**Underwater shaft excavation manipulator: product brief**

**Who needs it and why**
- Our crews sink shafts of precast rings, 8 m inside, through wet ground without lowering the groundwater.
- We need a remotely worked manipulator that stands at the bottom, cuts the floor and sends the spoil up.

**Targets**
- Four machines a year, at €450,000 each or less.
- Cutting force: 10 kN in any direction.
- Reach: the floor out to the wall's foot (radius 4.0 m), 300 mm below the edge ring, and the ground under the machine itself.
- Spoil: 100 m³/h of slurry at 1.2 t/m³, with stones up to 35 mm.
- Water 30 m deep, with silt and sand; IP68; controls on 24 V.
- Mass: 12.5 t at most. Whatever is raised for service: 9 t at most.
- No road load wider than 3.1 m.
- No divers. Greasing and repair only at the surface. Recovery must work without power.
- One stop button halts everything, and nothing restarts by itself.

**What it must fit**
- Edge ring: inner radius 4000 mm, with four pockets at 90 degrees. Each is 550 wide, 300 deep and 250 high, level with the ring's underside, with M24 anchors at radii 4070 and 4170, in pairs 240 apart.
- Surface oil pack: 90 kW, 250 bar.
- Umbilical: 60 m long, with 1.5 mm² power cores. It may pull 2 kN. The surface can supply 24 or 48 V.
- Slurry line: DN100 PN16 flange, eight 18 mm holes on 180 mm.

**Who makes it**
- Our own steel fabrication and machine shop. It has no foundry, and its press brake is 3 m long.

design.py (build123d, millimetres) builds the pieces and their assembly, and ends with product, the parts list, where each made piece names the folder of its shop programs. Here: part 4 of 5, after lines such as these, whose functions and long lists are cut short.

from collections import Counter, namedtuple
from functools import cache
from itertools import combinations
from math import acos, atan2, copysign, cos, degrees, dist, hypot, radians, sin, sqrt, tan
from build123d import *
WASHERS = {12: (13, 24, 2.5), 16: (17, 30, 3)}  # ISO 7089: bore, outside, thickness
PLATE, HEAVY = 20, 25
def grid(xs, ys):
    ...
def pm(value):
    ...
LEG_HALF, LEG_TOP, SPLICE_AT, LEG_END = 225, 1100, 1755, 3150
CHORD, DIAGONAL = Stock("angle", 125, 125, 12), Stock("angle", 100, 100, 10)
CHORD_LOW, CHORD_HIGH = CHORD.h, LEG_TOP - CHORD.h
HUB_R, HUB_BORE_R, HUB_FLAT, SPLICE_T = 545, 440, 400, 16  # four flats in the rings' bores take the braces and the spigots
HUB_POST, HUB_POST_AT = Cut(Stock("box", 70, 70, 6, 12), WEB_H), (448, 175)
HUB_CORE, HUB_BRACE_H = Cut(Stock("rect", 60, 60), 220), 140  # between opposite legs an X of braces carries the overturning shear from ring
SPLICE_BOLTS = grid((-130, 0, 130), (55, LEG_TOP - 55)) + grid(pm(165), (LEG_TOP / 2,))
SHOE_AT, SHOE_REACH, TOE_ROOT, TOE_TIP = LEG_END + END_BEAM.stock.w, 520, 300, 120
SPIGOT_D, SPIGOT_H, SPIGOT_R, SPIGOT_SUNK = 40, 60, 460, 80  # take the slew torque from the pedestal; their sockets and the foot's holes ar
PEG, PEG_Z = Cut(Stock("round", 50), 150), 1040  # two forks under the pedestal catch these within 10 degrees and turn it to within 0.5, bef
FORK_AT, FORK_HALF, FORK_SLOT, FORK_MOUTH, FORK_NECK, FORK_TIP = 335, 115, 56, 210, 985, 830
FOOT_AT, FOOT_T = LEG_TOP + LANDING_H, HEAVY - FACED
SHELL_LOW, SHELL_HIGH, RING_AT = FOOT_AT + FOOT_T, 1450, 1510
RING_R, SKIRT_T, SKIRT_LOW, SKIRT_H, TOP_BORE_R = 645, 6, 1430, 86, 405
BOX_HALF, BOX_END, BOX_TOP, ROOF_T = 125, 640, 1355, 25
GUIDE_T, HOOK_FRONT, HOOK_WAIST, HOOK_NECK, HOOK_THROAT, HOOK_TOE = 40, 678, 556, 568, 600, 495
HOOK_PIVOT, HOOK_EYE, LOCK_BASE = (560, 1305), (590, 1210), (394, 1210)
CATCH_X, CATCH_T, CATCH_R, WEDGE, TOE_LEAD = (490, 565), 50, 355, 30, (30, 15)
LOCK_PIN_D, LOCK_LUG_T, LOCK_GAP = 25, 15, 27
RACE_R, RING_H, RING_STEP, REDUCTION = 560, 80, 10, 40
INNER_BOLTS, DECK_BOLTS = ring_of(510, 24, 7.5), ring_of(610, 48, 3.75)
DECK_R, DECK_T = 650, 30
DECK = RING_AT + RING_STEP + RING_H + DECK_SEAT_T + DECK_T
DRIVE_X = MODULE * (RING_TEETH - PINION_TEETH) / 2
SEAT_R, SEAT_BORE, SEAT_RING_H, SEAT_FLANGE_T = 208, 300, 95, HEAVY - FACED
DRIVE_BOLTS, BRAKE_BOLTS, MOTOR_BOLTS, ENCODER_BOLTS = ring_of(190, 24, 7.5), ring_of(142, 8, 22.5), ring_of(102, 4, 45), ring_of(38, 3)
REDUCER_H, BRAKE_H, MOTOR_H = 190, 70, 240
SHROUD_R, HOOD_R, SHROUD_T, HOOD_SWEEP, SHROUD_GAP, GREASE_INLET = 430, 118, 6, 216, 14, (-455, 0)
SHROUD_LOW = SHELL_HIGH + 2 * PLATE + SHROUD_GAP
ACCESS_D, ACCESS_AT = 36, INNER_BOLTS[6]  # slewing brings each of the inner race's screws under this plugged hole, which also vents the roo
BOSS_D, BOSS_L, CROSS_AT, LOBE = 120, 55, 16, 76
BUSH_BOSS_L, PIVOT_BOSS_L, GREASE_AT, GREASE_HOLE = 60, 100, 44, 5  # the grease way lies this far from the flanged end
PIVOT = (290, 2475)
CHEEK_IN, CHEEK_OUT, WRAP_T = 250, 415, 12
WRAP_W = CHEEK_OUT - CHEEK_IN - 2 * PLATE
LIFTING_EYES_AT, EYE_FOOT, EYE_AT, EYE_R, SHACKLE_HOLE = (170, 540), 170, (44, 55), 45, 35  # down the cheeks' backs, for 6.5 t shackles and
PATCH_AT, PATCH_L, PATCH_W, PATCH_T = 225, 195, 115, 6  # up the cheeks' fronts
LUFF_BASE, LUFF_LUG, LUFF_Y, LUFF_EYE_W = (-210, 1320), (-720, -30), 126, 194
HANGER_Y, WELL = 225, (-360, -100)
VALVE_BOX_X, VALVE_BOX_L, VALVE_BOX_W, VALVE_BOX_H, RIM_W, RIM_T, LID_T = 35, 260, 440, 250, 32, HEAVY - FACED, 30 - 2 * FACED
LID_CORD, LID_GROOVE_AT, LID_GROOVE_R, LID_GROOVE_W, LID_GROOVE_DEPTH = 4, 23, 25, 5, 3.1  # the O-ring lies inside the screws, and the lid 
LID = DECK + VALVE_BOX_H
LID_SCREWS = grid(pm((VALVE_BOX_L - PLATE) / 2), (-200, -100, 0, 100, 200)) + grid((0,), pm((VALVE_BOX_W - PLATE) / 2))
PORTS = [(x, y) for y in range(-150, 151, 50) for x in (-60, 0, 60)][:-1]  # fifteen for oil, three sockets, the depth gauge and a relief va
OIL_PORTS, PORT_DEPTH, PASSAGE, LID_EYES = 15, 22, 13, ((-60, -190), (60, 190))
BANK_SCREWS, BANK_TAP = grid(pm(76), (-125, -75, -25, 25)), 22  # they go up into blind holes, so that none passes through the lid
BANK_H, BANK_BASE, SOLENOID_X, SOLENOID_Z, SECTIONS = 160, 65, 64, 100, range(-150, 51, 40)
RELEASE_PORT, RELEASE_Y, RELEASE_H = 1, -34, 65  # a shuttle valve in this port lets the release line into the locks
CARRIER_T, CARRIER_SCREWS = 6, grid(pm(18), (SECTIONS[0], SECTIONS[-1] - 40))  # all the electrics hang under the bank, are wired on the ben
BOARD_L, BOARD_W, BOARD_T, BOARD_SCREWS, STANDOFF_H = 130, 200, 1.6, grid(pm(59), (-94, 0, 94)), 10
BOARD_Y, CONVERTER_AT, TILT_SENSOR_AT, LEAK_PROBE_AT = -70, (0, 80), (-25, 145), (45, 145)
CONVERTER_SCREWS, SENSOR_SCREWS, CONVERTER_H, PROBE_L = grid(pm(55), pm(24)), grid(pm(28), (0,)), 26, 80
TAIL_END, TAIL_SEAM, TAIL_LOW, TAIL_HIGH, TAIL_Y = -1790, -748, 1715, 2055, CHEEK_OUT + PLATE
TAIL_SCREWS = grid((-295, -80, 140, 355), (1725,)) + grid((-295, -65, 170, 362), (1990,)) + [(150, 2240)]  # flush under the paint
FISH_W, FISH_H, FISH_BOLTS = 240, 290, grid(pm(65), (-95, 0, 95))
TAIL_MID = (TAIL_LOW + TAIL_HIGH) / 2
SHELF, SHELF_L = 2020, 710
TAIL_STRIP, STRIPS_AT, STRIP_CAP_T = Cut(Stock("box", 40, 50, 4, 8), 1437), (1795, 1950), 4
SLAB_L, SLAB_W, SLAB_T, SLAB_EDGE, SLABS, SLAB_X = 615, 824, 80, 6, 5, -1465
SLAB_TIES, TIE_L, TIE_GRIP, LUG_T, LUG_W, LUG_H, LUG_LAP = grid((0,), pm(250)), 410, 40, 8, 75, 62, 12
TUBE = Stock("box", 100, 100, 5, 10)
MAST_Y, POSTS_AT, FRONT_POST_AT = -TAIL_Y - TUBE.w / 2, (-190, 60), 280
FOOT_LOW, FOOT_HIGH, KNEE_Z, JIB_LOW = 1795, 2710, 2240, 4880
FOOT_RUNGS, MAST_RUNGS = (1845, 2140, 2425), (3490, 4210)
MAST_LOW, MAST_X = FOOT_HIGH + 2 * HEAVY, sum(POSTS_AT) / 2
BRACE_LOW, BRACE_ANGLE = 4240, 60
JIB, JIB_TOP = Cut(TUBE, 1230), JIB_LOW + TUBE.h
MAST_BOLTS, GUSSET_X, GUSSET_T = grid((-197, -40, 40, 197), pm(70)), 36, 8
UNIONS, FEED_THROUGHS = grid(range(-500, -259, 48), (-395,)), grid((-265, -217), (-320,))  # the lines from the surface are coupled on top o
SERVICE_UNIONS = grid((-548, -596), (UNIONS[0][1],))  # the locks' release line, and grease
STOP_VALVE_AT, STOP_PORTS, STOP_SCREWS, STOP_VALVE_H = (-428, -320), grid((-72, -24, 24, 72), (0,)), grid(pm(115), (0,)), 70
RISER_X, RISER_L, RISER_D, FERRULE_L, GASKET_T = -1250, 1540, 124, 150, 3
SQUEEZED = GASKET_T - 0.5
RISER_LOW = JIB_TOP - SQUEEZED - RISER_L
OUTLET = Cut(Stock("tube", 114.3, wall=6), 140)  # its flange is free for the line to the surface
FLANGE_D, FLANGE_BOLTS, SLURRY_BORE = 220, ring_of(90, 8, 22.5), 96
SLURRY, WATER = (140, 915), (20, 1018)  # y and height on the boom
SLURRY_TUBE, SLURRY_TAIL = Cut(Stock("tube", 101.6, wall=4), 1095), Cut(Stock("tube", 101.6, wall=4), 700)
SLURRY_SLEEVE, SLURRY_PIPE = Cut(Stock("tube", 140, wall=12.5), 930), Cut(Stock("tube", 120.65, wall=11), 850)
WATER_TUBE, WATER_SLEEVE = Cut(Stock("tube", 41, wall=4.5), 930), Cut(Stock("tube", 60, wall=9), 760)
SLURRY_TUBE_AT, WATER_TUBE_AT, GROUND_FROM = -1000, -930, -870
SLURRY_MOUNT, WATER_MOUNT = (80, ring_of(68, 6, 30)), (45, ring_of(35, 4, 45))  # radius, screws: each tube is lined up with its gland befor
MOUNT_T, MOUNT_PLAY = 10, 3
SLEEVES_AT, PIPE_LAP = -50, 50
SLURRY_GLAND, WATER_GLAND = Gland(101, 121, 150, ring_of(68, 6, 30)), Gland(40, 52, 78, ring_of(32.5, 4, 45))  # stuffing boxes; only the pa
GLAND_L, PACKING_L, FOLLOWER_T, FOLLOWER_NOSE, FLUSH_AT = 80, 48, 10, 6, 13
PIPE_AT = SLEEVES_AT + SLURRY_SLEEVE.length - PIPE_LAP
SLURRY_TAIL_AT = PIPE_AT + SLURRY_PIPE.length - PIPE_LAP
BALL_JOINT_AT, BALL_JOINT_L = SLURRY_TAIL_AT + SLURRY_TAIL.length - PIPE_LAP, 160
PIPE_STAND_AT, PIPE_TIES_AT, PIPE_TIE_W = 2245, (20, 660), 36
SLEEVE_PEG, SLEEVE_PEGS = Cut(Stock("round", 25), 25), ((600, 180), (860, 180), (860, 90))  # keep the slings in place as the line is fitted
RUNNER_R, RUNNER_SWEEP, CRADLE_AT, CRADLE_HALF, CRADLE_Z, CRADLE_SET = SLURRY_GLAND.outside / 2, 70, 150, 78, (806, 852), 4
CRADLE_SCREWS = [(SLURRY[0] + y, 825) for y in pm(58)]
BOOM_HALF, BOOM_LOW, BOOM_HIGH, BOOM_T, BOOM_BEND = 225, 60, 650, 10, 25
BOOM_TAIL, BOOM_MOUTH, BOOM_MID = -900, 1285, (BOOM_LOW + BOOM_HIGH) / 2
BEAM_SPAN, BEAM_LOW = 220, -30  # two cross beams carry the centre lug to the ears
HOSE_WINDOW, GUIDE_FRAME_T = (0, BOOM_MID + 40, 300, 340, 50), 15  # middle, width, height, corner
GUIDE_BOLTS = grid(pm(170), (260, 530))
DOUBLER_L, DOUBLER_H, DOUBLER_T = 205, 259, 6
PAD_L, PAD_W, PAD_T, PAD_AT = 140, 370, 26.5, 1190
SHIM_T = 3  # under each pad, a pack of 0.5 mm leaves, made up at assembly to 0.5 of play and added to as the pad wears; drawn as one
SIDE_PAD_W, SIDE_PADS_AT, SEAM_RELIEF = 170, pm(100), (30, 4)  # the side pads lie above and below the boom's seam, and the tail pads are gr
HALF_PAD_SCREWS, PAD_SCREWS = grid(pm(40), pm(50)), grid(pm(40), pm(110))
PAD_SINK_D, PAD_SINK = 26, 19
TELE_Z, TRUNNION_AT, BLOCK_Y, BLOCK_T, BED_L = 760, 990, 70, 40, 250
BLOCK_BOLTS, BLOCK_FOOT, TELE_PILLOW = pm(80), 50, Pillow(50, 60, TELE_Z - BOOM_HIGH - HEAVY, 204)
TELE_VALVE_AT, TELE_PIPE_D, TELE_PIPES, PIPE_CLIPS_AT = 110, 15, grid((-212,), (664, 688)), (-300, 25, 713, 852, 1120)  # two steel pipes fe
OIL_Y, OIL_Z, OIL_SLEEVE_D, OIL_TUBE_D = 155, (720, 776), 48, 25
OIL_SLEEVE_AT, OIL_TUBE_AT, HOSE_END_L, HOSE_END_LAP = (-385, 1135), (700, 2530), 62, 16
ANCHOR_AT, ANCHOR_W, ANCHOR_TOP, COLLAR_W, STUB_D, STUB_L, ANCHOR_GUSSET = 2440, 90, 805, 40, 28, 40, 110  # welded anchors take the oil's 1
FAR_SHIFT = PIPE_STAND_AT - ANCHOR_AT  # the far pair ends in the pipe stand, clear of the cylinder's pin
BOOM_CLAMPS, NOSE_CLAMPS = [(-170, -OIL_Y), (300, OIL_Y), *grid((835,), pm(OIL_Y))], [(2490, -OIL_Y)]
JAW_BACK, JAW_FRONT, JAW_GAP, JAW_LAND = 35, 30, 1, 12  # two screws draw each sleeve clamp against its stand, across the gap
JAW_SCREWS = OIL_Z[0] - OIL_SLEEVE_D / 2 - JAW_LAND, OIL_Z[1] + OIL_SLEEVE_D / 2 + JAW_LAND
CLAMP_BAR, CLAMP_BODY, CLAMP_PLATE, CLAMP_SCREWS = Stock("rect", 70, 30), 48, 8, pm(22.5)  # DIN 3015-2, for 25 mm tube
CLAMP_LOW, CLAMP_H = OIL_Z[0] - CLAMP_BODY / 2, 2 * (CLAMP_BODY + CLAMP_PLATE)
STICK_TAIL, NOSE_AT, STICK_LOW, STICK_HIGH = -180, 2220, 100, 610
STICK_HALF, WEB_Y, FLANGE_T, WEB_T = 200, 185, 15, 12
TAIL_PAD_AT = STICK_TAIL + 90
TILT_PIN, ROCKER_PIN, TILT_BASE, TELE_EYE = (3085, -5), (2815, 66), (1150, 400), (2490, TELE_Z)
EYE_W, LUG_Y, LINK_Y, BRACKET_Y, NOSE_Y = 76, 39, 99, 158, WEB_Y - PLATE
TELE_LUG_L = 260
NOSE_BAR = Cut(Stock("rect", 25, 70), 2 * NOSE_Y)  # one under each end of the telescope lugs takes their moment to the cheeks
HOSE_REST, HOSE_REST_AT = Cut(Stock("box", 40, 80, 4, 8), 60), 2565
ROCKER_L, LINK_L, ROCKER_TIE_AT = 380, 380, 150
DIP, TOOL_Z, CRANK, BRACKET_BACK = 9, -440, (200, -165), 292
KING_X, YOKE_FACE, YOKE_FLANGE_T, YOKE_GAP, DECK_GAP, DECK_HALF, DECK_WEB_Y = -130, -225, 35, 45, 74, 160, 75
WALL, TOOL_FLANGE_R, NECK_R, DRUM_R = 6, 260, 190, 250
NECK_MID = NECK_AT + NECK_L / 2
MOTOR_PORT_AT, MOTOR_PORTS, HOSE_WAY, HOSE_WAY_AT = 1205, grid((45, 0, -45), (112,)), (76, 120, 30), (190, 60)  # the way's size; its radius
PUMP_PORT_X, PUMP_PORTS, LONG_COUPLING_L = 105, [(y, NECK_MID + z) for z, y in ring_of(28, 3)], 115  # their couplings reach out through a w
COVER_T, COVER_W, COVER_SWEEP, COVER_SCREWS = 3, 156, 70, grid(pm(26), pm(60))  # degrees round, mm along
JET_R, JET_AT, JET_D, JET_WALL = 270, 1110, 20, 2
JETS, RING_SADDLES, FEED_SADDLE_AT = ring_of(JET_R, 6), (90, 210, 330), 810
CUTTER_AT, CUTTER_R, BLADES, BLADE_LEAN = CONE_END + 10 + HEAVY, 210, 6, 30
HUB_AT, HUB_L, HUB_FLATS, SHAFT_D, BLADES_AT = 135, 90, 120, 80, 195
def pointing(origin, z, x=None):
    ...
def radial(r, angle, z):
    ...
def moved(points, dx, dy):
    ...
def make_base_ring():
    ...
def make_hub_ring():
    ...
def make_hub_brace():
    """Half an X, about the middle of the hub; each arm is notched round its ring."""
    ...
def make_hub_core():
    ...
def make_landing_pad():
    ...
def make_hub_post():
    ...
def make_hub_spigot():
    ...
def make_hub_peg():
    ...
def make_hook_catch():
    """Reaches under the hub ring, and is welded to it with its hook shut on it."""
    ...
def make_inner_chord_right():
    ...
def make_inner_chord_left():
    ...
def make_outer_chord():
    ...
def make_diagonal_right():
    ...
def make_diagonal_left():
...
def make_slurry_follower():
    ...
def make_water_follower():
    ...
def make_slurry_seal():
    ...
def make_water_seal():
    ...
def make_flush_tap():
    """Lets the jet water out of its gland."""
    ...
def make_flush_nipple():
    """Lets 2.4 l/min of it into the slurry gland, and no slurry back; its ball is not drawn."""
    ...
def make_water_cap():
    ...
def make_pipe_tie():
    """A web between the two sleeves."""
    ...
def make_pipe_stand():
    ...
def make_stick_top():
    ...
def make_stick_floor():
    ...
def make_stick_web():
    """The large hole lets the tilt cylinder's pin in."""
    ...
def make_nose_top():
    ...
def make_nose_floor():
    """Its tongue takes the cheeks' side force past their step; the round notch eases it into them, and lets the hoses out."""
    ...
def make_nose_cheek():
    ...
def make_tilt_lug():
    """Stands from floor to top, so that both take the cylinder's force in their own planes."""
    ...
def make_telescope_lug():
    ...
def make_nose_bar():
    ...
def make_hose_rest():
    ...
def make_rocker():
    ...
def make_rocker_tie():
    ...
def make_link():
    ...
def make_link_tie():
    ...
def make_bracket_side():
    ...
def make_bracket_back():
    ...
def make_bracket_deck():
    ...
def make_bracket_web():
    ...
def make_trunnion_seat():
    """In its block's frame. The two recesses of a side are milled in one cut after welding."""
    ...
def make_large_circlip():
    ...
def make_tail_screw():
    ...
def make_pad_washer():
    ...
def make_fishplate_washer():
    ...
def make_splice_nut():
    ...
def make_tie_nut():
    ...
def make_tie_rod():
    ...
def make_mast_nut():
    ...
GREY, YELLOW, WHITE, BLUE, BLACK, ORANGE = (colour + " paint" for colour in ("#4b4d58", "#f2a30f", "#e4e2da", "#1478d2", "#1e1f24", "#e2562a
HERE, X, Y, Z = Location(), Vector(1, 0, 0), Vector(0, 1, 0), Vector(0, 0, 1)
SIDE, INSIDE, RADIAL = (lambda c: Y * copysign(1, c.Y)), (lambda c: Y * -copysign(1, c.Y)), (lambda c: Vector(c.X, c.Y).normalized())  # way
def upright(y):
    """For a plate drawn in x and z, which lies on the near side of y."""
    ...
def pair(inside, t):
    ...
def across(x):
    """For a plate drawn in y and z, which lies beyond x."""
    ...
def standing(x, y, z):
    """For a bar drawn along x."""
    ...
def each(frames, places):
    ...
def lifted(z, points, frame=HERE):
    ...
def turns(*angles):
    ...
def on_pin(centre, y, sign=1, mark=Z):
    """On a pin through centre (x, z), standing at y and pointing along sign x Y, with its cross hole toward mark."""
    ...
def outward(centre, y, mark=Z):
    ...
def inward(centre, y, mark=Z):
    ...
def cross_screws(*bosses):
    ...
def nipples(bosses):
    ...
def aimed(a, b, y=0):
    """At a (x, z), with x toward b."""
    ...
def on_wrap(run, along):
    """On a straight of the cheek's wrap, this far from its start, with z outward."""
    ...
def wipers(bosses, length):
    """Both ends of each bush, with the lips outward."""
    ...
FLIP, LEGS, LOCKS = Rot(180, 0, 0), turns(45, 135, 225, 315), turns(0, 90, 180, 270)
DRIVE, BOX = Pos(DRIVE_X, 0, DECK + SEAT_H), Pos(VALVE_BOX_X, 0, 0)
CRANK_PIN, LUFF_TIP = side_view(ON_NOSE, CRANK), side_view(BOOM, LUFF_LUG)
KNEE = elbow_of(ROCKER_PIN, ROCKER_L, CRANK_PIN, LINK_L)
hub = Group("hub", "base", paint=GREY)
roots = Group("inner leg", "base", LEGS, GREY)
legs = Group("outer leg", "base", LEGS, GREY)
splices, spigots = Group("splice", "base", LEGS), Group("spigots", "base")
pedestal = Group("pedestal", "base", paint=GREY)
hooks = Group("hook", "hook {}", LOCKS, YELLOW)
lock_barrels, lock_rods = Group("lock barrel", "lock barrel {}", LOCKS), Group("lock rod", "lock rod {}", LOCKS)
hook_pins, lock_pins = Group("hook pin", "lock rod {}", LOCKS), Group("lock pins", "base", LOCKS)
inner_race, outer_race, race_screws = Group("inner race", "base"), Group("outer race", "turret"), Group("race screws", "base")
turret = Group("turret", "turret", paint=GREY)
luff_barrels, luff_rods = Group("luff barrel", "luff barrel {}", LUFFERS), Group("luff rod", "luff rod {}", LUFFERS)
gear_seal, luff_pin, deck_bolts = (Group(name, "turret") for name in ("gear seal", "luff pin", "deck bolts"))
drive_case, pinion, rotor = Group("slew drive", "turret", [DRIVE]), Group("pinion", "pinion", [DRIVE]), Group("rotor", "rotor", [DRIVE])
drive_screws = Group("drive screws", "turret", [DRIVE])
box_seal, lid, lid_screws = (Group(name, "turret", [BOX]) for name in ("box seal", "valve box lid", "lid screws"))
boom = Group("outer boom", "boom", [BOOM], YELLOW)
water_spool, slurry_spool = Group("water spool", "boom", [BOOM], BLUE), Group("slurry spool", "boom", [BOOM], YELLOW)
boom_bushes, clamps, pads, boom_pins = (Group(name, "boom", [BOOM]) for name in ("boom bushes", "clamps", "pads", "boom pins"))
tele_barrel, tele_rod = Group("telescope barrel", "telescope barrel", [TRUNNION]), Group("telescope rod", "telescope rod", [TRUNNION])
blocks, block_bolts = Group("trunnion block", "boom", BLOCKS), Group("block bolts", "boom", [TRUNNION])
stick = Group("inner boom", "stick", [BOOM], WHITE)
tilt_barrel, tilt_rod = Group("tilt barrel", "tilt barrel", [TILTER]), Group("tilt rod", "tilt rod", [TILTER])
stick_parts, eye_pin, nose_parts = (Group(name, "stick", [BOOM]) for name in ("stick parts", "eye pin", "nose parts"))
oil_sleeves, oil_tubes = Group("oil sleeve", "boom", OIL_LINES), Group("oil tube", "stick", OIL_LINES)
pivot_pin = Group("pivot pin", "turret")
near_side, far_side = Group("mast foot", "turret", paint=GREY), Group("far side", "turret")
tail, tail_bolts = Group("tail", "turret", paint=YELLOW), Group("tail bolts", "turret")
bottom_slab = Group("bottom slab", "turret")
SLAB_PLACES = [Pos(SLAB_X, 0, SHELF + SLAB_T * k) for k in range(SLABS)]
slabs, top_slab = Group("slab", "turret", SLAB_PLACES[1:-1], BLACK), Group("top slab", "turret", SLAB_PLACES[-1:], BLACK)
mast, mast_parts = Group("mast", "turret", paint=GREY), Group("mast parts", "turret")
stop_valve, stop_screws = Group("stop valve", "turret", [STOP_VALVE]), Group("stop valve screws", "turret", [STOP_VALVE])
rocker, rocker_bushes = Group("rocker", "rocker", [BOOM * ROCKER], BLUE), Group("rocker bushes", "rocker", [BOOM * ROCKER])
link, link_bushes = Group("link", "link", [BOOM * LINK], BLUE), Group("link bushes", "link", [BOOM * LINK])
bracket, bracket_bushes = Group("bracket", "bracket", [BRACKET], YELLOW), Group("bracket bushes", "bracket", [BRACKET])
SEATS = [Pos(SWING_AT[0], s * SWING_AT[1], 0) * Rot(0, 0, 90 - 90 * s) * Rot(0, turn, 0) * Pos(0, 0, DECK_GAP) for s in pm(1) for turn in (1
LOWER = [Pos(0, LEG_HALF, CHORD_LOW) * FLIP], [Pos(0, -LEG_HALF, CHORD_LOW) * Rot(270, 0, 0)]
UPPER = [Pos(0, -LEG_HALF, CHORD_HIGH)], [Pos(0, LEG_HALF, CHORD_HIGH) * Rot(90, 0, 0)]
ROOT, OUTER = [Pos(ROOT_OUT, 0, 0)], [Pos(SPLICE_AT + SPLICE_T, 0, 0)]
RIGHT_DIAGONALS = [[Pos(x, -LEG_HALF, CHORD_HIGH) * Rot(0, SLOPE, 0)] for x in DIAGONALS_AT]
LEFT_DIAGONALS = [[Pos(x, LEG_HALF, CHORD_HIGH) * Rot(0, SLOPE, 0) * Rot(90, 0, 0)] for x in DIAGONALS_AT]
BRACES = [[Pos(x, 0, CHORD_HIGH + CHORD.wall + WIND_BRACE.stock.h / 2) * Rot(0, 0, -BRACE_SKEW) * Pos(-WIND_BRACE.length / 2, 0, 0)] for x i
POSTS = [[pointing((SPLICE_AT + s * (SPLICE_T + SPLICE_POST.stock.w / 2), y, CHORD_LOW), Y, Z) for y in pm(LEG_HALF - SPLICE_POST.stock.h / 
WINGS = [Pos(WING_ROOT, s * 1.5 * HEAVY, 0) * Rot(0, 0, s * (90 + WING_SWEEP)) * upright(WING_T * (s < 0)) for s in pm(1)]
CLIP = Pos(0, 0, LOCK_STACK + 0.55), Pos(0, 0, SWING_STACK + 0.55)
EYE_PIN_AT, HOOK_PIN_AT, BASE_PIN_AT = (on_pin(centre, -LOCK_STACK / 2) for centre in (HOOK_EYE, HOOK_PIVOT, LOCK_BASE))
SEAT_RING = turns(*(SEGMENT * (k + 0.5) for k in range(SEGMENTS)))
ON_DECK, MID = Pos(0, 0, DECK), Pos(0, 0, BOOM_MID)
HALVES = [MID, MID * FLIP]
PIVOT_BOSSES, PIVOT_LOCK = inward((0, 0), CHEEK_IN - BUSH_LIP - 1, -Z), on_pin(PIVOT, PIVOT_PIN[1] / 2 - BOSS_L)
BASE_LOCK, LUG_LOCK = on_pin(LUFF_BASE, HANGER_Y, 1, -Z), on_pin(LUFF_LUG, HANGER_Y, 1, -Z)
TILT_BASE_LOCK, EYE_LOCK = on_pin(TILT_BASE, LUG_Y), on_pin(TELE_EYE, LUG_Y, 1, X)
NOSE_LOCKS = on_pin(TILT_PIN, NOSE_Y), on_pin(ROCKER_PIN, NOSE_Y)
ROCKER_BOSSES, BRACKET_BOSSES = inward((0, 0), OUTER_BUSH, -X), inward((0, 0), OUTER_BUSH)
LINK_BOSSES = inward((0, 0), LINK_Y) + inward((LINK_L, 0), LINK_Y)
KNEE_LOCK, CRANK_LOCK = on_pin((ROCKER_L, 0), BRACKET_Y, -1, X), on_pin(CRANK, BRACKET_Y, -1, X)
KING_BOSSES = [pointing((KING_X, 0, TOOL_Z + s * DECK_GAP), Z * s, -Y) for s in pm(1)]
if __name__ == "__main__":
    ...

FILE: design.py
    SIDE_PADS = [place for z in SIDE_PADS_AT for place in inward((PAD_AT, BOOM_MID + z), BOOM_HALF - BOOM_T, X)]
    SHIMMED = [Pos(0, 0, SHIM_T)]
    MOUTH_PADS = each([half * Pos(PAD_AT, 0, BOOM_LOW + BOOM_T - BOOM_MID) for half in HALVES], [HERE])
    TAIL_PADS = outward((TAIL_PAD_AT, BOOM_MID), WEB_Y, X) + each(HALVES, [Pos(TAIL_PAD_AT, 0, STICK_HIGH - BOOM_MID)])
    FISHPLATES = [Pos(TAIL_SEAM, 0, TAIL_MID) * p for p in inward((0, 0), CHEEK_OUT, X)]
    CORNERS = [turn * Pos(-SLAB_L / 2, 0, -LUG_LAP) * p for turn in turns(0, 180) for p in pair(SLAB_W / 2, LUG_T)]
    MAST, RISER = Pos(MAST_X, MAST_Y, FOOT_HIGH), Pos(RISER_X, MAST_Y, 0)
    BLADE_PLACES = each(turns(*range(0, 360, 360 // BLADES)), [Pos(0, 0, BLADES_AT) * Rot(90 - BLADE_LEAN, 0, 0) * Pos(0, 0, -PLATE / 2)])
    slurry = lambda x: [Pos(x, *SLURRY)]
    water = lambda x: [Pos(x, *WATER)]
    AHEAD, ASTERN = [across(0)], [across(0) * FLIP]
    FLANGE_FACES = each(slurry(SLURRY_TUBE_AT), ASTERN), each(slurry(BALL_JOINT_AT + BALL_JOINT_L), AHEAD)
    HOSE_TAILS = [each(face, [Pos(0, 0, SQUEEZED)]) for face in FLANGE_FACES]
    RISER_JOINT_AT = RISER_LOW - SQUEEZED - BALL_JOINT_L
    SLEEVE_ANCHORS = [(OIL_SLEEVE_AT[0] - PLATE + FAR_SHIFT * (y > 0), y) for y in pm(OIL_Y)]
    gussets = lambda anchors, z: [Pos(x, y + copysign(30, y), z) * upright(5) for x, y in anchors]
    GUIDE, MOUNTS_AT = across(BOOM_TAIL - PLATE - GUIDE_FRAME_T), BOOM_TAIL - PLATE - MOUNT_T
    MOTOR_COUPLINGS = each(lifted(MOTOR_PORT_AT, MOTOR_PORTS), [FLIP])
    PUMP_COUPLINGS = [pointing((PUMP_PORT_X, y, z), X, Z) for y, z in PUMP_PORTS]
    GLANDS = each(slurry(SLEEVES_AT) + water(SLEEVES_AT), ASTERN)
    FOLLOWERS = each(GLANDS, [Pos(0, 0, GLAND_L) * FLIP])
    FLUSH_PORTS = [place * radial(g.outside / 2, 0, FLUSH_AT) for place, g in zip(GLANDS, (SLURRY_GLAND, WATER_GLAND))]
    WRAP_MIDDLES = [Pos(0, y, 0) for y in pm((CHEEK_IN + CHEEK_OUT) / 2)]
    under = lambda x, y, drop=0: Pos(x, y, LID - BANK_H - CARRIER_T - drop) * FLIP
    BOARD = under(0, BOARD_Y, STANDOFF_H)
    OUTLET_FACE = JIB_TOP + OUTLET.length
    COVER = Pos(0, 0, NECK_MID - COVER_W / 2)
    HUB_BRACES = each(LEGS, [Pos(0, 0, LEG_TOP / 2) * upright(HEAVY / 2)])
    JAWS = [Pos(x, y, 0) * Rot(0, 0, 180 * (y < 0)) * across(-PLATE / 2) for x, y in BOOM_CLAMPS]
    PEG_PLACES = [Pos(x, *SLURRY) * Rot(angle, 0, 0) * pointing((0, SLURRY_SLEEVE.stock.w / 2, 0), -Z, Y) for x, angle in SLEEVE_PEGS]
    STRIPS = [Pos(TAIL_END + STRIP_CAP_T, y, z) for y, z in grid(pm(TAIL_Y + TAIL_STRIP.stock.w / 2), STRIPS_AT)]
    on_feed = lambda z: [Pos(0, 0, z) * Rot(0, 0, -90)]
    in_feed = lambda z: [Pos(0, -JET_R, z)]
    ON_RING = each(turns(*RING_SADDLES), [pointing((0, WALL, JET_AT), -Y, X)])
    capping = lambda far_end, sizes: each(far_end, [Pos(0, 0, sizes[1]) * FLIP])

    assembly = Compound(children=[
        *hub.add(make_base_ring, LEGS[:1]),  # Base ring
        *hub.add(make_hub_brace, HUB_BRACES[:1], Z),  # Hub brace
        *hub.add(make_hub_core, [LEGS[0] * standing(0, 0, (LEG_TOP - HUB_CORE.length) / 2)], Z),  # Hub core
        *hub.add(make_hub_brace, HUB_BRACES[1:], Z),  # Hub brace
        *hub.add(make_hub_post, each(LEGS, [standing(HUB_POST_AT[0], y, CHORD_LOW) for y in pm(HUB_POST_AT[1])]), Z),  # Hub post
        *hub.add(make_hub_ring, [Pos(0, 0, CHORD_HIGH) * LEGS[0]]),  # Hub ring
        *hub.add(make_landing_pad, each(LOCKS, [Pos(0, 0, LEG_TOP)])),  # Landing pad
        *hub.add(make_hub_peg, each(LOCKS[::2], [Pos(sqrt(HUB_BORE_R ** 2 - PEG.stock.w ** 2 / 4) - PEG.length, 0, PEG_Z)]), Z),  # Hub peg
        *hub.add(make_hook_catch, each(LOCKS, [upright(CATCH_T / 2)]), RADIAL),  # Hook catch
        *roots.add(make_inner_chord_right, each(ROOT, LOWER[0] + UPPER[0]), X),  # Inner chord right
        *roots.add(make_inner_chord_left, each(ROOT, LOWER[1] + UPPER[1]), X),  # Inner chord left
        *roots.add(make_diagonal_right, RIGHT_DIAGONALS[0], SIDE),  # Diagonal right
        *roots.add(make_diagonal_left, LEFT_DIAGONALS[0], SIDE),  # Diagonal left
        *roots.add(make_splice_post, POSTS[0], SIDE),  # Splice post
        *roots.add(make_wind_brace, BRACES[0]),  # Wind brace
        *roots.add(make_splice_plate, [across(SPLICE_AT - SPLICE_T)]),  # Splice plate
        *legs.add(make_splice_plate, [across(SPLICE_AT)]),  # Splice plate
        *legs.add(make_outer_chord, each(OUTER, sum(LOWER + UPPER, [])), X),  # Outer chord
        *legs.add(make_splice_post, POSTS[1], SIDE),  # Splice post
        *legs.add(make_diagonal_right, RIGHT_DIAGONALS[1], SIDE),  # Diagonal right
        *legs.add(make_diagonal_left, LEFT_DIAGONALS[1], SIDE),  # Diagonal left
        *legs.add(make_wind_brace, BRACES[1]),  # Wind brace
        *legs.add(make_end_beam, [Pos(SHOE_AT - CHORD.h / 2, -LEG_HALF, z) * Rot(0, 0, 90) for z in (CHORD.h / 2, LEG_TOP - CHORD.h / 2)], X),  # End beam
        *legs.add(make_end_post, [pointing((SHOE_AT, -LEG_HALF, CHORD_LOW), -X, Z), pointing((SHOE_AT, LEG_HALF, CHORD_LOW), -Y, Z)], SIDE),  # End post
        *legs.add(make_sole, [Pos(SHOE_AT, 0, 0)], X, finish=YELLOW),  # Sole
        *legs.add(make_shoe, each([Pos(SHOE_AT, 0, 0)], pair(LEG_HALF - PLATE, PLATE)), X, finish=YELLOW),  # Shoe
        *splices.screws("Splice bolt", lifted(SPLICE_T, SPLICE_BOLTS, across(SPLICE_AT)), alone=True),  # Splice bolt
        *splices.add(make_splice_nut, each(lifted(-SPLICE_T, SPLICE_BOLTS, across(SPLICE_AT)), [FLIP]), alone=True),  # Splice nut
        *spigots.add(make_hub_spigot, each(LEGS, [Pos(SPIGOT_R, 0, LEG_TOP)]), finish=GREY),  # Hub spigot

        *pedestal.add(make_pedestal_foot, [Pos(0, 0, FOOT_AT)]),  # Pedestal foot
        *pedestal.add(make_lock_lug, each(LOCKS, pair(LOCK_GAP / 2, LOCK_LUG_T)), Z),  # Lock lug
        *pedestal.add(make_pedestal_shell, [Pos(0, 0, SHELL_LOW)]),  # Pedestal shell
        *pedestal.add(make_lock_side, each(LOCKS, pair(BOX_HALF - PLATE, PLATE)), Z),  # Lock side
        *pedestal.add(make_lock_guide, each(LOCKS, pair(BOX_HALF, GUIDE_T)), Z),  # Lock guide
        *pedestal.add(make_hook_lug, each(LOCKS, pair(LOCK_GAP / 2, LOCK_LUG_T)), Z),  # Hook lug
        *pedestal.add(make_lock_roof, each(LOCKS, [Pos(0, 0, BOX_TOP)])),  # Lock roof
        *pedestal.add(make_pedestal_top, [Pos(0, 0, SHELL_HIGH)]),  # Pedestal top
        *pedestal.add(make_race_seat, each(SEAT_RING, [Pos(0, 0, SHELL_HIGH + PLATE)])),  # Race seat
        *pedestal.add(make_ring_skirt, [Pos(0, 0, SKIRT_LOW)]),  # Ring skirt
        *pedestal.add(make_docking_fork, each(LOCKS[::2], [across(FORK_AT)]), -Z),  # Docking fork
        *hooks.add(make_hook_web, [upright(HEAVY / 2)]),  # Hook web
        *hooks.add(make_hook_cheek, pair(HEAVY / 2, HEAVY), SIDE),  # Hook cheek
        *hooks.add(make_hook_wing, WINGS, SIDE),  # Hook wing
        *lock_barrels.add(make_lock_barrel, [aimed(LOCK_BASE, HOOK_EYE)], -X),  # Lock barrel
        *lock_rods.add(make_lock_rod, [Pos(HOOK_EYE[0], 0, HOOK_EYE[1])]),  # Lock rod
        *hook_pins.add(make_lock_pin, EYE_PIN_AT, -Y, 70, finish="zinc steel"),  # Lock pin
        *hook_pins.add(make_small_circlip, each(EYE_PIN_AT, CLIP[:1]), travel=20),  # Small circlip
        *lock_pins.add(make_lock_pin, BASE_PIN_AT, -Y, 70),  # Lock pin
        *lock_pins.add(make_small_circlip, each(BASE_PIN_AT, CLIP[:1]), travel=20),  # Small circlip
        *lock_pins.add(make_hook_pin, HOOK_PIN_AT, -Y, 70, finish="zinc steel"),  # Hook pin
        *lock_pins.add(make_large_circlip, each(HOOK_PIN_AT, CLIP[:1]), travel=20),  # Large circlip
        *inner_race.add(make_inner_race, [Pos(0, 0, RING_AT)]),  # Inner race
        *outer_race.add(make_outer_race, [Pos(0, 0, RING_AT)]),  # Outer race
        *race_screws.screws("Race screw", lifted(RING_AT + RING_H - 21, INNER_BOLTS)),  # Race screw

        *turret.add(make_deck, [Pos(0, 0, DECK - DECK_T)]),  # Deck
        *turret.add(make_deck_seat, each(SEAT_RING, [Pos(0, 0, DECK - DECK_T) * FLIP])),  # Deck seat
        *turret.add(make_centre_hanger, [upright(HEAVY / 2)], -Z),  # Centre hanger
        *turret.add(make_hanger, pair(HANGER_Y, HEAVY), -Z),  # Hanger
        *turret.add(make_pin_boss, on_pin(LUFF_BASE, -BOSS_L / 2) + on_pin(LUFF_BASE, -HANGER_Y, -1), travel=60, kind="Grey boss"),  # Grey boss
        *turret.add(make_lock_boss, BASE_LOCK, kind="Grey lock boss"),  # Grey lock boss
        *turret.add(make_pinion_hood, [Pos(DRIVE_X, 0, SHROUD_LOW)], -Z),  # Pinion hood
        *turret.add(make_gear_shroud, [Pos(0, 0, SHROUD_LOW)], -Z, 400),  # Gear shroud
        *turret.add(make_shroud_floor, [Pos(0, 0, SHROUD_LOW - PLATE)], -Z, 300),  # Shroud floor
        *turret.add(make_drive_seat, [Pos(DRIVE_X, 0, DECK)]),  # Drive seat
        *turret.add(make_seat_flange, [DRIVE * Pos(0, 0, -SEAT_FLANGE_T)]),  # Seat flange
        *turret.add(make_box_side, [BOX * ON_DECK * across(x) for x in (-VALVE_BOX_L / 2, VALVE_BOX_L / 2 - PLATE)], Z),  # Box side
        *turret.add(make_box_end, each([BOX * ON_DECK], pair(VALVE_BOX_W / 2 - PLATE, PLATE)), Z),  # Box end
        *turret.add(make_box_rim, [BOX * Pos(0, 0, LID - RIM_T)]),  # Box rim
        *turret.add(make_inner_cheek, each([ON_DECK], pair(CHEEK_IN, PLATE)), Z),  # Inner cheek
        *turret.add(make_cheek_wrap, each([ON_DECK], pair(CHEEK_IN + PLATE, WRAP_W)), Z),  # Cheek wrap
        *turret.add(make_outer_cheek, each([ON_DECK], pair(CHEEK_OUT - PLATE, PLATE)), Z),  # Outer cheek
        *turret.add(make_cheek_patch, each(WRAP_MIDDLES, [on_wrap(1, PATCH_AT)])),  # Cheek patch
        *turret.add(make_lifting_eye, each(WRAP_MIDDLES, [on_wrap(2, along) * upright(HEAVY / 2) for along in LIFTING_EYES_AT]), Z),  # Lifting eye
        *turret.add(make_cheek_boss, outward(PIVOT, CHEEK_IN), INSIDE, 60),  # Cheek boss
        *turret.add(make_cheek_boss, on_pin(PIVOT, BOSS_L - PIVOT_PIN[1] / 2, -1)),  # Cheek boss
        *turret.add(make_cheek_lock_boss, PIVOT_LOCK),  # Cheek lock boss
        *gear_seal.add(make_gear_seal, [Pos(0, 0, SHELL_HIGH + PLATE)], -Z, 300),  # Gear seal
        *luff_barrels.add(make_luff_barrel, way=X, travel=600),  # Luff barrel
        *luff_rods.add(make_luff_rod, [Pos(dist(LUFF_BASE, LUFF_TIP), 0, 0)]),  # Luff rod
        *luff_pin.add(make_luff_pin, on_pin(LUFF_BASE, LUFF_PIN[1] / 2, -1, -Z), travel=600, finish=GREY),  # Luff pin
        *luff_pin.screws("Cross screw", cross_screws(BASE_LOCK)),  # Cross screw
        *deck_bolts.screws("Deck bolt", lifted(DECK, DECK_BOLTS)),  # Deck bolt
        *deck_bolts.add(make_access_plug, lifted(DECK, [ACCESS_AT]), travel=30),  # Access plug
        *deck_bolts.add(make_hose_coupling, lifted(DECK, [GREASE_INLET]), travel=30),  # Hose coupling
        *drive_case.add(make_slew_reducer, travel=300),  # Slew reducer
        *drive_case.add(make_slew_brake, [Pos(0, 0, REDUCER_H)]),  # Slew brake
        *drive_case.add(make_slew_motor, [Pos(0, 0, REDUCER_H + BRAKE_H)]),  # Slew motor
        *pinion.add(make_slew_pinion),  # Slew pinion
        *rotor.add(make_slew_sun_shaft),  # Slew sun shaft
        *rotor.add(make_slew_motor_shaft, [Pos(0, 0, REDUCER_H + BRAKE_H)]),  # Slew motor shaft
        *drive_screws.screws("Drive screw", lifted(30, DRIVE_BOLTS)),  # Drive screw
        *drive_screws.screws("Brake screw", lifted(REDUCER_H + BRAKE_H, BRAKE_BOLTS)),  # Brake screw
        *drive_screws.screws("Housing screw", lifted(REDUCER_H + BRAKE_H + 20, MOTOR_BOLTS)),  # Housing screw
        *drive_screws.add(make_slew_encoder, [Pos(0, 0, REDUCER_H + BRAKE_H + MOTOR_H)]),  # Slew encoder
        *drive_screws.screws("Encoder screw", lifted(REDUCER_H + BRAKE_H + MOTOR_H + 8, ENCODER_BOLTS)),  # Encoder screw
        *box_seal.add(make_box_seal, [Pos(0, 0, LID - LID_GROOVE_DEPTH + LID_CORD / 2)]),  # Box seal
        *lid.add(make_valve_bank, [Pos(0, 0, LID)]),  # Valve bank
        *lid.add(make_box_lid, [Pos(0, 0, LID)], finish=GREY),  # Box lid
        *lid.screws("Bank screw", each(lifted(LID - BANK_BASE, BANK_SCREWS), [FLIP])),  # Bank screw
        *lid.add(make_release_valve, lifted(LID + LID_T, [PORTS[RELEASE_PORT]])),  # Release valve
        *lid.add(make_hose_coupling, lifted(LID + LID_T, PORTS[:RELEASE_PORT] + PORTS[RELEASE_PORT + 1:OIL_PORTS])),  # Hose coupling
        *lid.add(make_subsea_socket, lifted(LID + LID_T, PORTS[OIL_PORTS:-2])),  # Subsea socket
        *lid.add(make_depth_gauge, lifted(LID + LID_T, PORTS[-2:-1])),  # Depth gauge
        *lid.add(make_relief_valve, lifted(LID + LID_T, PORTS[-1:])),  # Relief valve
        *lid.add(make_eye_bolt, lifted(LID + LID_T, LID_EYES)),  # Eye bolt
        *lid.add(make_carrier, [Pos(0, 0, LID - BANK_H - CARRIER_T)], -Z, finish="zinc steel"),  # Carrier
        *lid.screws("Carrier screw", [under(x, y) for x, y in CARRIER_SCREWS]),  # Carrier screw
        *lid.add(make_standoff, lifted(0, BOARD_SCREWS, under(0, BOARD_Y))),  # Standoff
        *lid.add(make_node_board, [BOARD], finish="green plastic"),  # Node board
        *lid.screws("Board screw", lifted(BOARD_T, BOARD_SCREWS, BOARD)),  # Board screw
        *lid.add(make_converter, [under(*CONVERTER_AT)]),  # Converter
        *lid.add(make_tilt_sensor, [under(*TILT_SENSOR_AT)]),  # Tilt sensor
        *lid.screws("Sensor screw", lifted(4, CONVERTER_SCREWS, under(*CONVERTER_AT)) + lifted(4, SENSOR_SCREWS, under(*TILT_SENSOR_AT))),  # Sensor screw
        *lid.add(make_leak_probe, [under(*LEAK_PROBE_AT)]),  # Leak probe
        *lid_screws.screws("Lid screw", lifted(LID + LID_T, LID_SCREWS)),  # Lid screw

        *boom.add(make_boom_channel, HALVES, Z),  # Boom channel
        *boom.add(make_collar, [MID * across(BOOM_MOUTH - HEAVY)]),  # Collar
        *boom.add(make_mouth_strap, [MID], -Z, 350),  # Mouth strap
        *boom.add(make_mouth_doubler, each([MID * Pos(PAD_AT, 0, 0)], pair(BOOM_HALF, DOUBLER_T)), SIDE),  # Mouth doubler
        *boom.add(make_boom_ear, pair(BOOM_HALF, PLATE), SIDE),  # Boom ear
        *boom.add(make_root_doubler, pair(BOOM_HALF, DOUBLER_T), SIDE),  # Root doubler
        *boom.add(make_pipe_clip, [across(x) for x in PIPE_CLIPS_AT], Z, finish=BLACK),  # Pipe clip
        *boom.add(make_pivot_boss, PIVOT_BOSSES, SIDE),  # Pivot boss
        *boom.add(make_cross_beam, [across(LUFF_LUG[0] + x) for x in (-BEAM_SPAN / 2 - HEAVY, BEAM_SPAN / 2)], -Z),  # Cross beam
        *boom.add(make_centre_lug, [upright(HEAVY / 2)], -Z),  # Centre lug

        *boom.add(make_pin_boss, on_pin(LUFF_LUG, -BOSS_L / 2) + on_pin(LUFF_LUG, -HANGER_Y, -1), travel=60, kind="Yellow boss"),  # Yellow boss
        *boom.add(make_lock_boss, LUG_LOCK, kind="Yellow lock boss"),  # Yellow lock boss
        *boom.add(make_trunnion_bed, [Pos(TRUNNION_AT, 0, BOOM_HIGH)]),  # Trunnion bed
        *boom.add(make_boom_clamp_stand, JAWS, Z),  # Boom clamp stand
        *boom.add(make_cradle_stand, [across(CRADLE_AT - PLATE)], Z),  # Cradle stand
        *boom.add(make_sleeve_anchor, [Pos(0, y, 0) * across(x) for x, y in SLEEVE_ANCHORS], Z),  # Sleeve anchor
        *boom.add(make_anchor_gusset, gussets(SLEEVE_ANCHORS, BOOM_HIGH), Z),  # Anchor gusset
        *boom.add(make_boom_end, [across(BOOM_TAIL - PLATE)], -X),  # Boom end
        *water_spool.add(make_water_tube, water(WATER_TUBE_AT), X, finish="chrome"),  # Water tube
        *water_spool.add(make_water_mount, each(water(MOUNTS_AT), AHEAD), -X, finish="stainless steel"),  # Water mount
        *water_spool.add(make_water_cap, each(water(WATER_TUBE_AT), ASTERN)),  # Water cap
        *slurry_spool.add(make_slurry_tube, slurry(SLURRY_TUBE_AT), X, finish="chrome"),  # Slurry tube
        *slurry_spool.add(make_tube_nose, each(slurry(SLURRY_TUBE_AT + SLURRY_TUBE.length), AHEAD), X, finish="stainless steel"),  # Tube nose
        *slurry_spool.add(make_slurry_mount, each(slurry(MOUNTS_AT), AHEAD), -X, finish="stainless steel"),  # Slurry mount
        *slurry_spool.add(make_pipe_flange, each(slurry(SLURRY_TUBE_AT), AHEAD), -X),  # Pipe flange
        *boom_bushes.screws("Mount screw", lifted(0, moved(SLURRY_MOUNT[1], *SLURRY) + moved(WATER_MOUNT[1], *WATER), across(BOOM_TAIL))),  # Mount screw
        *boom_bushes.add(make_pivot_bush, PIVOT_BOSSES, SIDE),  # Pivot bush
        *boom_bushes.add(make_pivot_wiper, wipers(PIVOT_BOSSES, PIVOT_BOSS_L), travel=15, alone=True),  # Pivot wiper
        *boom_bushes.add(make_grease_nipple, nipples(PIVOT_BOSSES), travel=20),  # Grease nipple
        *boom_bushes.add(make_hose_guide, [GUIDE], -X, finish="black plastic"),  # Hose guide
        *boom_bushes.add(make_pad_washer, each(lifted(0, GUIDE_BOLTS, GUIDE), [FLIP]), travel=20),  # Pad washer
        *boom_bushes.screws("Guide bolt", each(lifted(-WASHERS[12][2], GUIDE_BOLTS, GUIDE), [FLIP])),  # Guide bolt
        *boom_bushes.add(make_cradle, [across(CRADLE_AT)], travel=40, finish="black plastic"),  # Cradle
        *boom_bushes.add(make_pad_washer, lifted(GUIDE_FRAME_T, CRADLE_SCREWS, across(CRADLE_AT)), travel=20),  # Pad washer
        *boom_bushes.screws("Guide bolt", lifted(GUIDE_FRAME_T + WASHERS[12][2], CRADLE_SCREWS, across(CRADLE_AT))),  # Guide bolt
        *boom_bushes.add(make_hose_coupling, each(water(WATER_TUBE_AT - PLATE), ASTERN)),  # Hose coupling
        *boom_bushes.add(make_flange_gasket, FLANGE_FACES[0], finish="black rubber"),  # Flange gasket
        *boom_bushes.add(make_hose_tail, HOSE_TAILS[0]),  # Hose tail
        *boom_bushes.screws("Flange bolt", lifted(PLATE, FLANGE_BOLTS, HOSE_TAILS[0][0])),  # Flange bolt
        *tele_barrel.add(make_telescope_barrel),  # Telescope barrel
        *tele_rod.add(make_telescope_rod, [Pos(TELE_EYE[0] - TRUNNION_AT, 0, 0)]),  # Telescope rod
        *blocks.add(make_trunnion_block, finish=YELLOW),  # Trunnion block
        *blocks.add(make_telescope_bearing, travel=50),  # Telescope bearing
        *block_bolts.screws("Block bolt", lifted(BOOM_HIGH + HEAVY + BLOCK_FOOT - TELE_Z, grid(BLOCK_BOLTS, pm(BLOCK_Y + BLOCK_T / 2)))),  # Block bolt
        *clamps.add(make_sleeve_clamp, JAWS, SIDE, 25, finish=YELLOW),  # Sleeve clamp
        *clamps.screws("Jaw screw", each(JAWS, [pointing((JAW_FRONT, z, PLATE / 2), X) for z in JAW_SCREWS])),  # Jaw screw

        *stick.add(make_stick_floor, [Pos(0, 0, STICK_LOW)]),  # Stick floor
        *stick.add(make_nose_floor, [Pos(0, 0, STICK_LOW)], finish=GREY),  # Nose floor
        *stick.add(make_tilt_lug, pair(LUG_Y, HEAVY), Z),  # Tilt lug
        *stick.add(make_pin_boss, on_pin(TILT_BASE, -LUG_Y, -1), kind="Grey boss"),  # Grey boss
        *stick.add(make_lock_boss, TILT_BASE_LOCK, kind="Grey lock boss"),  # Grey lock boss
        *stick.add(make_stick_top, [Pos(0, 0, STICK_HIGH - FLANGE_T)]),  # Stick top
        *stick.add(make_stick_web, pair(WEB_Y - WEB_T, WEB_T), SIDE),  # Stick web
        *stick.add(make_nose_cheek, pair(NOSE_Y, PLATE), SIDE, finish=GREY),  # Nose cheek
        *stick.add(make_nose_bar, [Pos(TELE_EYE[0] + x, -NOSE_Y, STICK_HIGH - FLANGE_T - NOSE_BAR.stock.h / 2) * Rot(0, 0, 90) for x in pm(TELE_LUG_L / 2)], Z, finish=GREY),  # Nose bar
        *stick.add(make_nose_top, [Pos(0, 0, STICK_HIGH - FLANGE_T)], finish=GREY),  # Nose top
        *stick.add(make_telescope_lug, pair(LUG_Y, HEAVY), Z, finish=GREY),  # Telescope lug
        *stick.add(make_pin_boss, on_pin(TELE_EYE, -LUG_Y, -1) + on_pin(TILT_PIN, -NOSE_Y, -1) + on_pin(ROCKER_PIN, -NOSE_Y, -1), kind="Grey boss"),  # Grey boss
        *stick.add(make_lock_boss, EYE_LOCK + NOSE_LOCKS[0] + NOSE_LOCKS[1], kind="Grey lock boss"),  # Grey lock boss
        *stick.add(make_nose_clamp_stand, [standing(x, y, STICK_HIGH) for x, y in NOSE_CLAMPS], Z, finish=GREY),  # Nose clamp stand
        *stick.add(make_hose_rest, [Pos(HOSE_REST_AT, -STICK_HALF, STICK_HIGH + HOSE_REST.stock.h / 2) * Rot(0, 0, 90)], Z, finish=GREY),  # Hose rest
        *stick.add(make_boom_joint, each(slurry(BALL_JOINT_AT), AHEAD), Z, 250),  # Boom joint
        *stick.add(make_pipe_stand, [across(PIPE_STAND_AT)], Z, finish=GREY),  # Pipe stand
        *stick.add(make_tube_anchor, [Pos(0, -OIL_Y, 0) * across(ANCHOR_AT)], Z, finish=GREY),  # Tube anchor
        *stick.add(make_anchor_gusset, gussets([(ANCHOR_AT, -OIL_Y), (PIPE_STAND_AT, OIL_Y)], STICK_HIGH), Z, kind="Nose gusset", finish=GREY),  # Nose gusset
        *stick.add(make_slurry_tail, slurry(SLURRY_TAIL_AT), -X, finish="stainless steel"),  # Slurry tail
        *stick.add(make_slurry_pipe, slurry(PIPE_AT), -X, finish=BLUE),  # Slurry pipe
        *stick.add(make_slurry_sleeve, slurry(SLEEVES_AT), -X, finish=BLUE),  # Slurry sleeve
        *stick.add(make_runner, [pointing((SLEEVES_AT, *SLURRY), X, -Z)], -Z, 60, finish="stainless steel"),  # Runner
        *stick.add(make_sleeve_peg, PEG_PLACES, lambda c: Vector(0, c.Y - SLURRY[0], c.Z - SLURRY[1]).normalized(), 40, finish=BLUE),  # Sleeve peg
        *stick.add(make_pipe_tie, [across(x) for x in PIPE_TIES_AT], Z, finish=BLUE),  # Pipe tie
        *stick.add(make_water_sleeve, water(SLEEVES_AT), -X, finish=BLUE),  # Water sleeve
        *stick.add(make_water_cap, each(water(SLEEVES_AT + WATER_SLEEVE.length), AHEAD), finish=BLUE),  # Water cap
        *stick.add(make_slurry_gland, GLANDS[:1], finish=BLUE),  # Slurry gland
        *stick.add(make_water_gland, GLANDS[1:], finish=BLUE),  # Water gland
        *tilt_barrel.add(make_tilt_barrel, way=X, travel=2000),  # Tilt barrel
        *tilt_rod.add(make_tilt_rod, [Pos(dist(TILT_BASE, KNEE), 0, 0)]),  # Tilt rod
        *stick_parts.add(make_eye_pin, on_pin(TILT_BASE, EYE_PIN[1] / 2, -1), travel=300, finish=GREY),  # Eye pin
        *stick_parts.screws("Cross screw", cross_screws(TILT_BASE_LOCK), 280),  # Cross screw
        *stick_parts.add(make_pad_shim, TAIL_PADS, finish="stainless steel"),  # Pad shim
        *stick_parts.add(make_tail_pad, each(TAIL_PADS, SHIMMED), finish="white plastic"),  # Tail pad
        *stick_parts.add(make_pad_washer, each(TAIL_PADS, lifted(SHIM_T + PAD_T - PAD_SINK, PAD_SCREWS)), travel=30),  # Pad washer
        *stick_parts.screws("Tail pad screw", each(TAIL_PADS, lifted(SHIM_T + PAD_T - PAD_SINK + WASHERS[12][2], PAD_SCREWS))),  # Tail pad screw
        *stick_parts.add(make_slurry_seal, each(GLANDS[:1], [Pos(0, 0, PACKING_SEAT)]), travel=70),  # Slurry seal
        *stick_parts.add(make_water_seal, each(GLANDS[1:], [Pos(0, 0, PACKING_SEAT)]), travel=70),  # Water seal
        *stick_parts.add(make_slurry_follower, FOLLOWERS[:1], -X, 30, finish="stainless steel"),  # Slurry follower
        *stick_parts.add(make_water_follower, FOLLOWERS[1:], -X, 30, finish="stainless steel"),  # Water follower
        *stick_parts.screws("Gland screw", lifted(GLAND_L + FOLLOWER_T, SLURRY_GLAND.screws, GLANDS[0]) + lifted(GLAND_L + FOLLOWER_T, WATER_GLAND.screws, GLANDS[1])),  # Gland screw
        *stick_parts.add(make_flush_nipple, FLUSH_PORTS[:1], travel=20),  # Flush nipple
        *stick_parts.add(make_flush_tap, FLUSH_PORTS[1:], travel=20),  # Flush tap
        *stick_parts.add(make_hose_coupling, each(water(SLEEVES_AT + WATER_SLEEVE.length + PLATE), AHEAD)),  # Hose coupling
        *eye_pin.add(make_eye_pin, on_pin(TELE_EYE, EYE_PIN[1] / 2, -1, X), Y, 300),  # Eye pin
        *eye_pin.screws("Cross screw", cross_screws(EYE_LOCK)),  # Cross screw
        *pads.add(make_side_shim, SIDE_PADS, X, 200),  # Side shim
        *pads.add(make_side_pad, each(SIDE_PADS, SHIMMED), X, 200, finish="white plastic"),  # Side pad
        *pads.add(make_pad_shim, MOUTH_PADS, X, 200),  # Pad shim
        *pads.add(make_mouth_pad, each(MOUTH_PADS, SHIMMED), X, 200, finish="white plastic"),  # Mouth pad
        *pads.screws("Side pad bolt", each(SIDE_PADS, each(lifted(-BOOM_T - DOUBLER_T, HALF_PAD_SCREWS), [FLIP])) + each(MOUTH_PADS[:1], each(lifted(-BOOM_T - DOUBLER_T, PAD_SCREWS), [FLIP]))),  # Side pad bolt
        *pads.screws("Mouth pad bolt", each(MOUTH_PADS[1:], each(lifted(-BOOM_T, PAD_SCREWS), [FLIP])), alone=True),  # Mouth pad bolt
        *oil_sleeves.add(make_oil_sleeve, way=X, travel=3200),  # Oil sleeve
        *oil_tubes.add(make_oil_tube),  # Oil tube
        *nose_parts.add(make_small_circlip, [Pos(FAR_SHIFT * (y > 0), y, z) * across(OIL_GROOVE + 0.05) for y, z in grid(pm(OIL_Y), OIL_Z)], travel=110),  # Small circlip
        *nose_parts.add(make_tube_clamp, lifted(CLAMP_LOW, NOSE_CLAMPS), X, 200),  # Tube clamp
        *nose_parts.screws("Clamp screw", each(lifted(CLAMP_LOW, NOSE_CLAMPS), lifted(CLAMP_H, grid((0,), CLAMP_SCREWS)))),  # Clamp screw
        *nose_parts.add(make_hose_end, [Pos(FAR_SHIFT * (y > 0), y, z) * across(OIL_TUBE_AT[1] - HOSE_END_LAP) for y, z in grid(pm(OIL_Y), OIL_Z)], travel=30),  # Hose end
        *nose_parts.add(make_flange_gasket, FLANGE_FACES[1], Z, 250),  # Flange gasket
        *nose_parts.add(make_hose_tail, HOSE_TAILS[1], Z, 250),  # Hose tail
        *nose_parts.screws("Flange bolt", lifted(PLATE, FLANGE_BOLTS, HOSE_TAILS[1][0]), alone=True),  # Flange bolt
        *pivot_pin.add(make_pivot_pin, on_pin(PIVOT, PIVOT_PIN[1] / 2, -1), travel=950, finish=GREY),  # Pivot pin
        *pivot_pin.screws("Cross screw", cross_screws(PIVOT_LOCK)),  # Cross screw
        *pivot_pin.add(make_pin_cap, capping(on_pin(PIVOT, PIVOT_PIN[1] / 2, -1), PIVOT_PIN), -Y, 30, kind="Grey cap", finish=GREY),  # Grey cap
        *boom_pins.add(make_luff_pin, on_pin(LUFF_LUG, LUFF_PIN[1] / 2, -1, -Z), travel=600),  # Luff pin
        *boom_pins.screws("Cross screw", cross_screws(LUG_LOCK)),  # Cross screw

        *near_side.add(make_near_side_plate, [upright(-CHEEK_OUT)], finish=YELLOW),  # Near side plate
        *near_side.add(make_foot_post, [standing(x, MAST_Y, FOOT_LOW) for x in POSTS_AT], -Y),  # Foot post
        *near_side.add(make_front_post, [standing(FRONT_POST_AT, MAST_Y, FOOT_LOW)], -Y),  # Front post
        *near_side.add(make_foot_strut, [Pos(FRONT_POST_AT, MAST_Y, KNEE_Z) * Rot(0, -135, 0)], -Y),  # Foot strut
        *near_side.add(make_rung, [Pos(POSTS_AT[0] + TUBE.w / 2, MAST_Y, z) for z in FOOT_RUNGS], -Y),  # Rung
        *near_side.add(make_short_rung, [Pos(POSTS_AT[1] + TUBE.w / 2, MAST_Y, z) for z in FOOT_RUNGS[:2]], -Y),  # Short rung
        *near_side.add(make_mast_flange, [MAST]),  # Mast flange
        *far_side.add(make_far_side_plate, [upright(TAIL_Y)], Y, finish=YELLOW),  # Far side plate
        *far_side.add(make_tail_screw, [p for y in pm(TAIL_Y) for c in TAIL_SCREWS for p in on_pin(c, y, copysign(1, y))], travel=45),  # Tail screw
        *tail.add(make_shelf, [Pos(0, 0, SHELF - PLATE)]),  # Shelf
        *tail.add(make_tail_web, [across(TAIL_END), across(TAIL_END + SHELF_L - PLATE)], -Z),  # Tail web
        *tail.add(make_tail_beam, pair(CHEEK_OUT, PLATE), SIDE),  # Tail beam
        *tail.add(make_tail_strip, STRIPS, SIDE, finish=BLUE),  # Tail strip
        *tail.add(make_strip_cap, each(STRIPS, [across(-STRIP_CAP_T), across(TAIL_STRIP.length)]), SIDE, finish=BLUE),  # Strip cap
        *tail_bolts.add(make_fishplate, FISHPLATES, finish=YELLOW),  # Fishplate
        *tail_bolts.add(make_fishplate_washer, each(FISHPLATES, lifted(PLATE, FISH_BOLTS)), travel=20),  # Fishplate washer
        *tail_bolts.screws("Fishplate bolt", each(FISHPLATES, lifted(PLATE + WASHERS[16][2], FISH_BOLTS))),  # Fishplate bolt
        *bottom_slab.add(make_slab, SLAB_PLACES[:1], finish=BLACK),  # Slab
        *slabs.add(make_slab),  # Slab
        *slabs.add(make_corner_lug, CORNERS, SIDE, finish=YELLOW),  # Corner lug
        *top_slab.add(make_top_slab),  # Top slab
        *top_slab.add(make_corner_lug, CORNERS, SIDE),  # Corner lug
        *mast.add(make_mast_flange, [Pos(0, 0, HEAVY) * MAST]),  # Mast flange
        *mast.add(make_mast_post, [standing(x, MAST_Y, MAST_LOW) for x in POSTS_AT], Z),  # Mast post
        *mast.add(make_mast_gusset, [Pos(post + x, MAST_Y, MAST_LOW) * turn * Pos(TUBE.w / 2, 0, 0) * upright(GUSSET_T / 2) for post, x in grid(POSTS_AT, pm(GUSSET_X)) for turn in turns(-90, 90)], Z),  # Mast gusset
        *mast.add(make_rung, [Pos(POSTS_AT[0] + TUBE.w / 2, MAST_Y, z) for z in MAST_RUNGS], -Y),  # Rung
        *mast.add(make_jib, [Pos(POSTS_AT[1] + TUBE.w / 2 - JIB.length, MAST_Y, JIB_LOW + TUBE.h / 2)]),  # Jib
        *mast.add(make_jib_brace, [Pos(POSTS_AT[0] - TUBE.w / 2, MAST_Y, BRACE_LOW) * Rot(0, BRACE_ANGLE - 180, 0)], -Y),  # Jib brace
        *mast.add(make_coupling_plate, [Pos(0, 0, JIB_TOP)]),  # Coupling plate
        *mast.add(make_riser_hanger, [Pos(0, 0, JIB_TOP) * RISER]),  # Riser hanger
        *mast.add(make_outlet_pipe, [standing(RISER_X, MAST_Y, JIB_TOP)], Z),  # Outlet pipe
        *mast.add(make_outlet_flange, [Pos(0, 0, OUTLET_FACE - PLATE) * RISER]),  # Outlet flange
        *mast_parts.screws("Mast bolt", lifted(2 * HEAVY, MAST_BOLTS, MAST)),  # Mast bolt
        *mast_parts.add(make_mast_nut, each(lifted(0, MAST_BOLTS, MAST), [FLIP]), travel=30),  # Mast nut
        *mast_parts.add(make_tie_rod, lifted(TIE_GRIP, SLAB_TIES, SLAB_PLACES[-1]), -Z, TIE_L),  # Tie rod
        *mast_parts.add(make_tie_nut, each(lifted(-PLATE, SLAB_TIES, SLAB_PLACES[0]), [FLIP])),  # Tie nut
        *mast_parts.add(make_bulkhead_union, lifted(JIB_TOP + PLATE, UNIONS + SERVICE_UNIONS)),  # Bulkhead union
        *mast_parts.add(make_feed_through, lifted(JIB_TOP + PLATE, FEED_THROUGHS)),  # Feed through
        *mast_parts.add(make_bulkhead_nut, each(lifted(JIB_TOP, UNIONS + SERVICE_UNIONS + FEED_THROUGHS), [FLIP]), travel=60),  # Bulkhead nut
        *mast_parts.add(make_flange_gasket, [Pos(0, 0, JIB_TOP) * RISER * FLIP]),  # Flange gasket
        *mast_parts.add(make_riser, [Pos(0, 0, RISER_LOW) * RISER], -Z),  # Riser
        *mast_parts.add(make_riser_end, [Pos(0, 0, RISER_LOW) * RISER, Pos(0, 0, RISER_LOW + RISER_L) * RISER * FLIP], -Z),  # Riser end
        *mast_parts.screws("Flange bolt", each(lifted(RISER_LOW + RISER_L - PLATE, FLANGE_BOLTS, RISER), [FLIP]), alone=True),  # Flange bolt
        *mast_parts.add(make_flange_gasket, [Pos(0, 0, RISER_LOW) * RISER * FLIP]),  # Flange gasket
        *mast_parts.add(make_riser_joint, [Pos(0, 0, RISER_JOINT_AT) * RISER], -Z),  # Riser joint
        *mast_parts.screws("Flange bolt", lifted(RISER_LOW + PLATE, FLANGE_BOLTS, RISER), alone=True),  # Flange bolt
        *stop_valve.add(make_stop_valve),  # Stop valve
        *stop_valve.add(make_hose_coupling, lifted(STOP_VALVE_H, STOP_PORTS) + each(lifted(0, STOP_PORTS), [FLIP])),  # Hose coupling
        *stop_screws.screws("Stop valve screw", lifted(STOP_VALVE_H, STOP_SCREWS)),  # Stop valve screw

        *rocker.add(make_rocker_tie, [Pos(ROCKER_TIE_AT, HEAVY - BRACKET_Y, 0) * Rot(0, 0, 90)]),  # Rocker tie
        *rocker.add(make_rocker, pair(BRACKET_Y - HEAVY, HEAVY), SIDE),  # Rocker
        *rocker.add(make_bush_boss, ROCKER_BOSSES, SIDE, kind="Blue bush boss"),  # Blue bush boss
        *rocker.add(make_pin_boss, on_pin((ROCKER_L, 0), -BRACKET_Y), SIDE, kind="Blue boss"),  # Blue boss
        *rocker.add(make_lock_boss, KNEE_LOCK, SIDE, kind="Blue lock boss"),  # Blue lock boss
        *rocker_bushes.add(make_pin_bush, ROCKER_BOSSES, SIDE),  # Pin bush
        *rocker_bushes.add(make_pin_wiper, wipers(ROCKER_BOSSES, BUSH_BOSS_L), travel=15, alone=True),  # Pin wiper
        *rocker_bushes.add(make_grease_nipple, nipples(ROCKER_BOSSES), travel=20),  # Grease nipple
        *link.add(make_link_tie, [Pos(LINK_L / 2, HEAVY - LINK_Y, 0) * Rot(0, 0, 90)]),  # Link tie
        *link.add(make_link, pair(LINK_Y - HEAVY, HEAVY), SIDE),  # Link
        *link.add(make_bush_boss, LINK_BOSSES, SIDE, kind="Blue bush boss"),  # Blue bush boss
        *link_bushes.add(make_pin_bush, LINK_BOSSES, SIDE),  # Pin bush
        *link_bushes.add(make_pin_wiper, wipers(LINK_BOSSES, BUSH_BOSS_L), travel=15, alone=True),  # Pin wiper
        *link_bushes.add(make_grease_nipple, nipples(LINK_BOSSES), travel=20),  # Grease nipple
        *bracket.add(make_bracket_deck, [Pos(0, 0, TOOL_Z - DECK_GAP - HEAVY)]),  # Bracket deck
        *bracket.add(make_bracket_web, each([Pos(0, 0, TOOL_Z)], pair(DECK_WEB_Y, PLATE)), Z),  # Bracket web
        *bracket.add(make_bracket_deck, [Pos(0, 0, TOOL_Z + DECK_GAP)]),  # Bracket deck
        *bracket.add(make_bracket_back, [across(BRACKET_BACK - 2 * PLATE)], Z),  # Bracket back
        *bracket.add(make_bracket_side, pair(BRACKET_Y - HEAVY, HEAVY), SIDE),  # Bracket side
        *bracket.add(make_trunnion_seat, each([Pos(0, 0, TOOL_Z)], SEATS), SIDE),  # Trunnion seat
        *bracket.add(make_bush_boss, BRACKET_BOSSES, SIDE, kind="Yellow bush boss"),  # Yellow bush boss
        *bracket.add(make_pin_boss, on_pin(CRANK, -BRACKET_Y), SIDE, kind="Yellow boss"),  # Yellow boss
        *bracket.add(make_bush_boss, KING_BOSSES, kind="Yellow bush boss"),  # Yellow bush boss
        *bracket.add(make_lock_boss, CRANK_LOCK, SIDE, kind="Yellow lock boss"),  # Yellow lock boss
        *bracket_bushes.add(make_pin_bush, BRACKET_BOSSES, SIDE),  # Pin bush
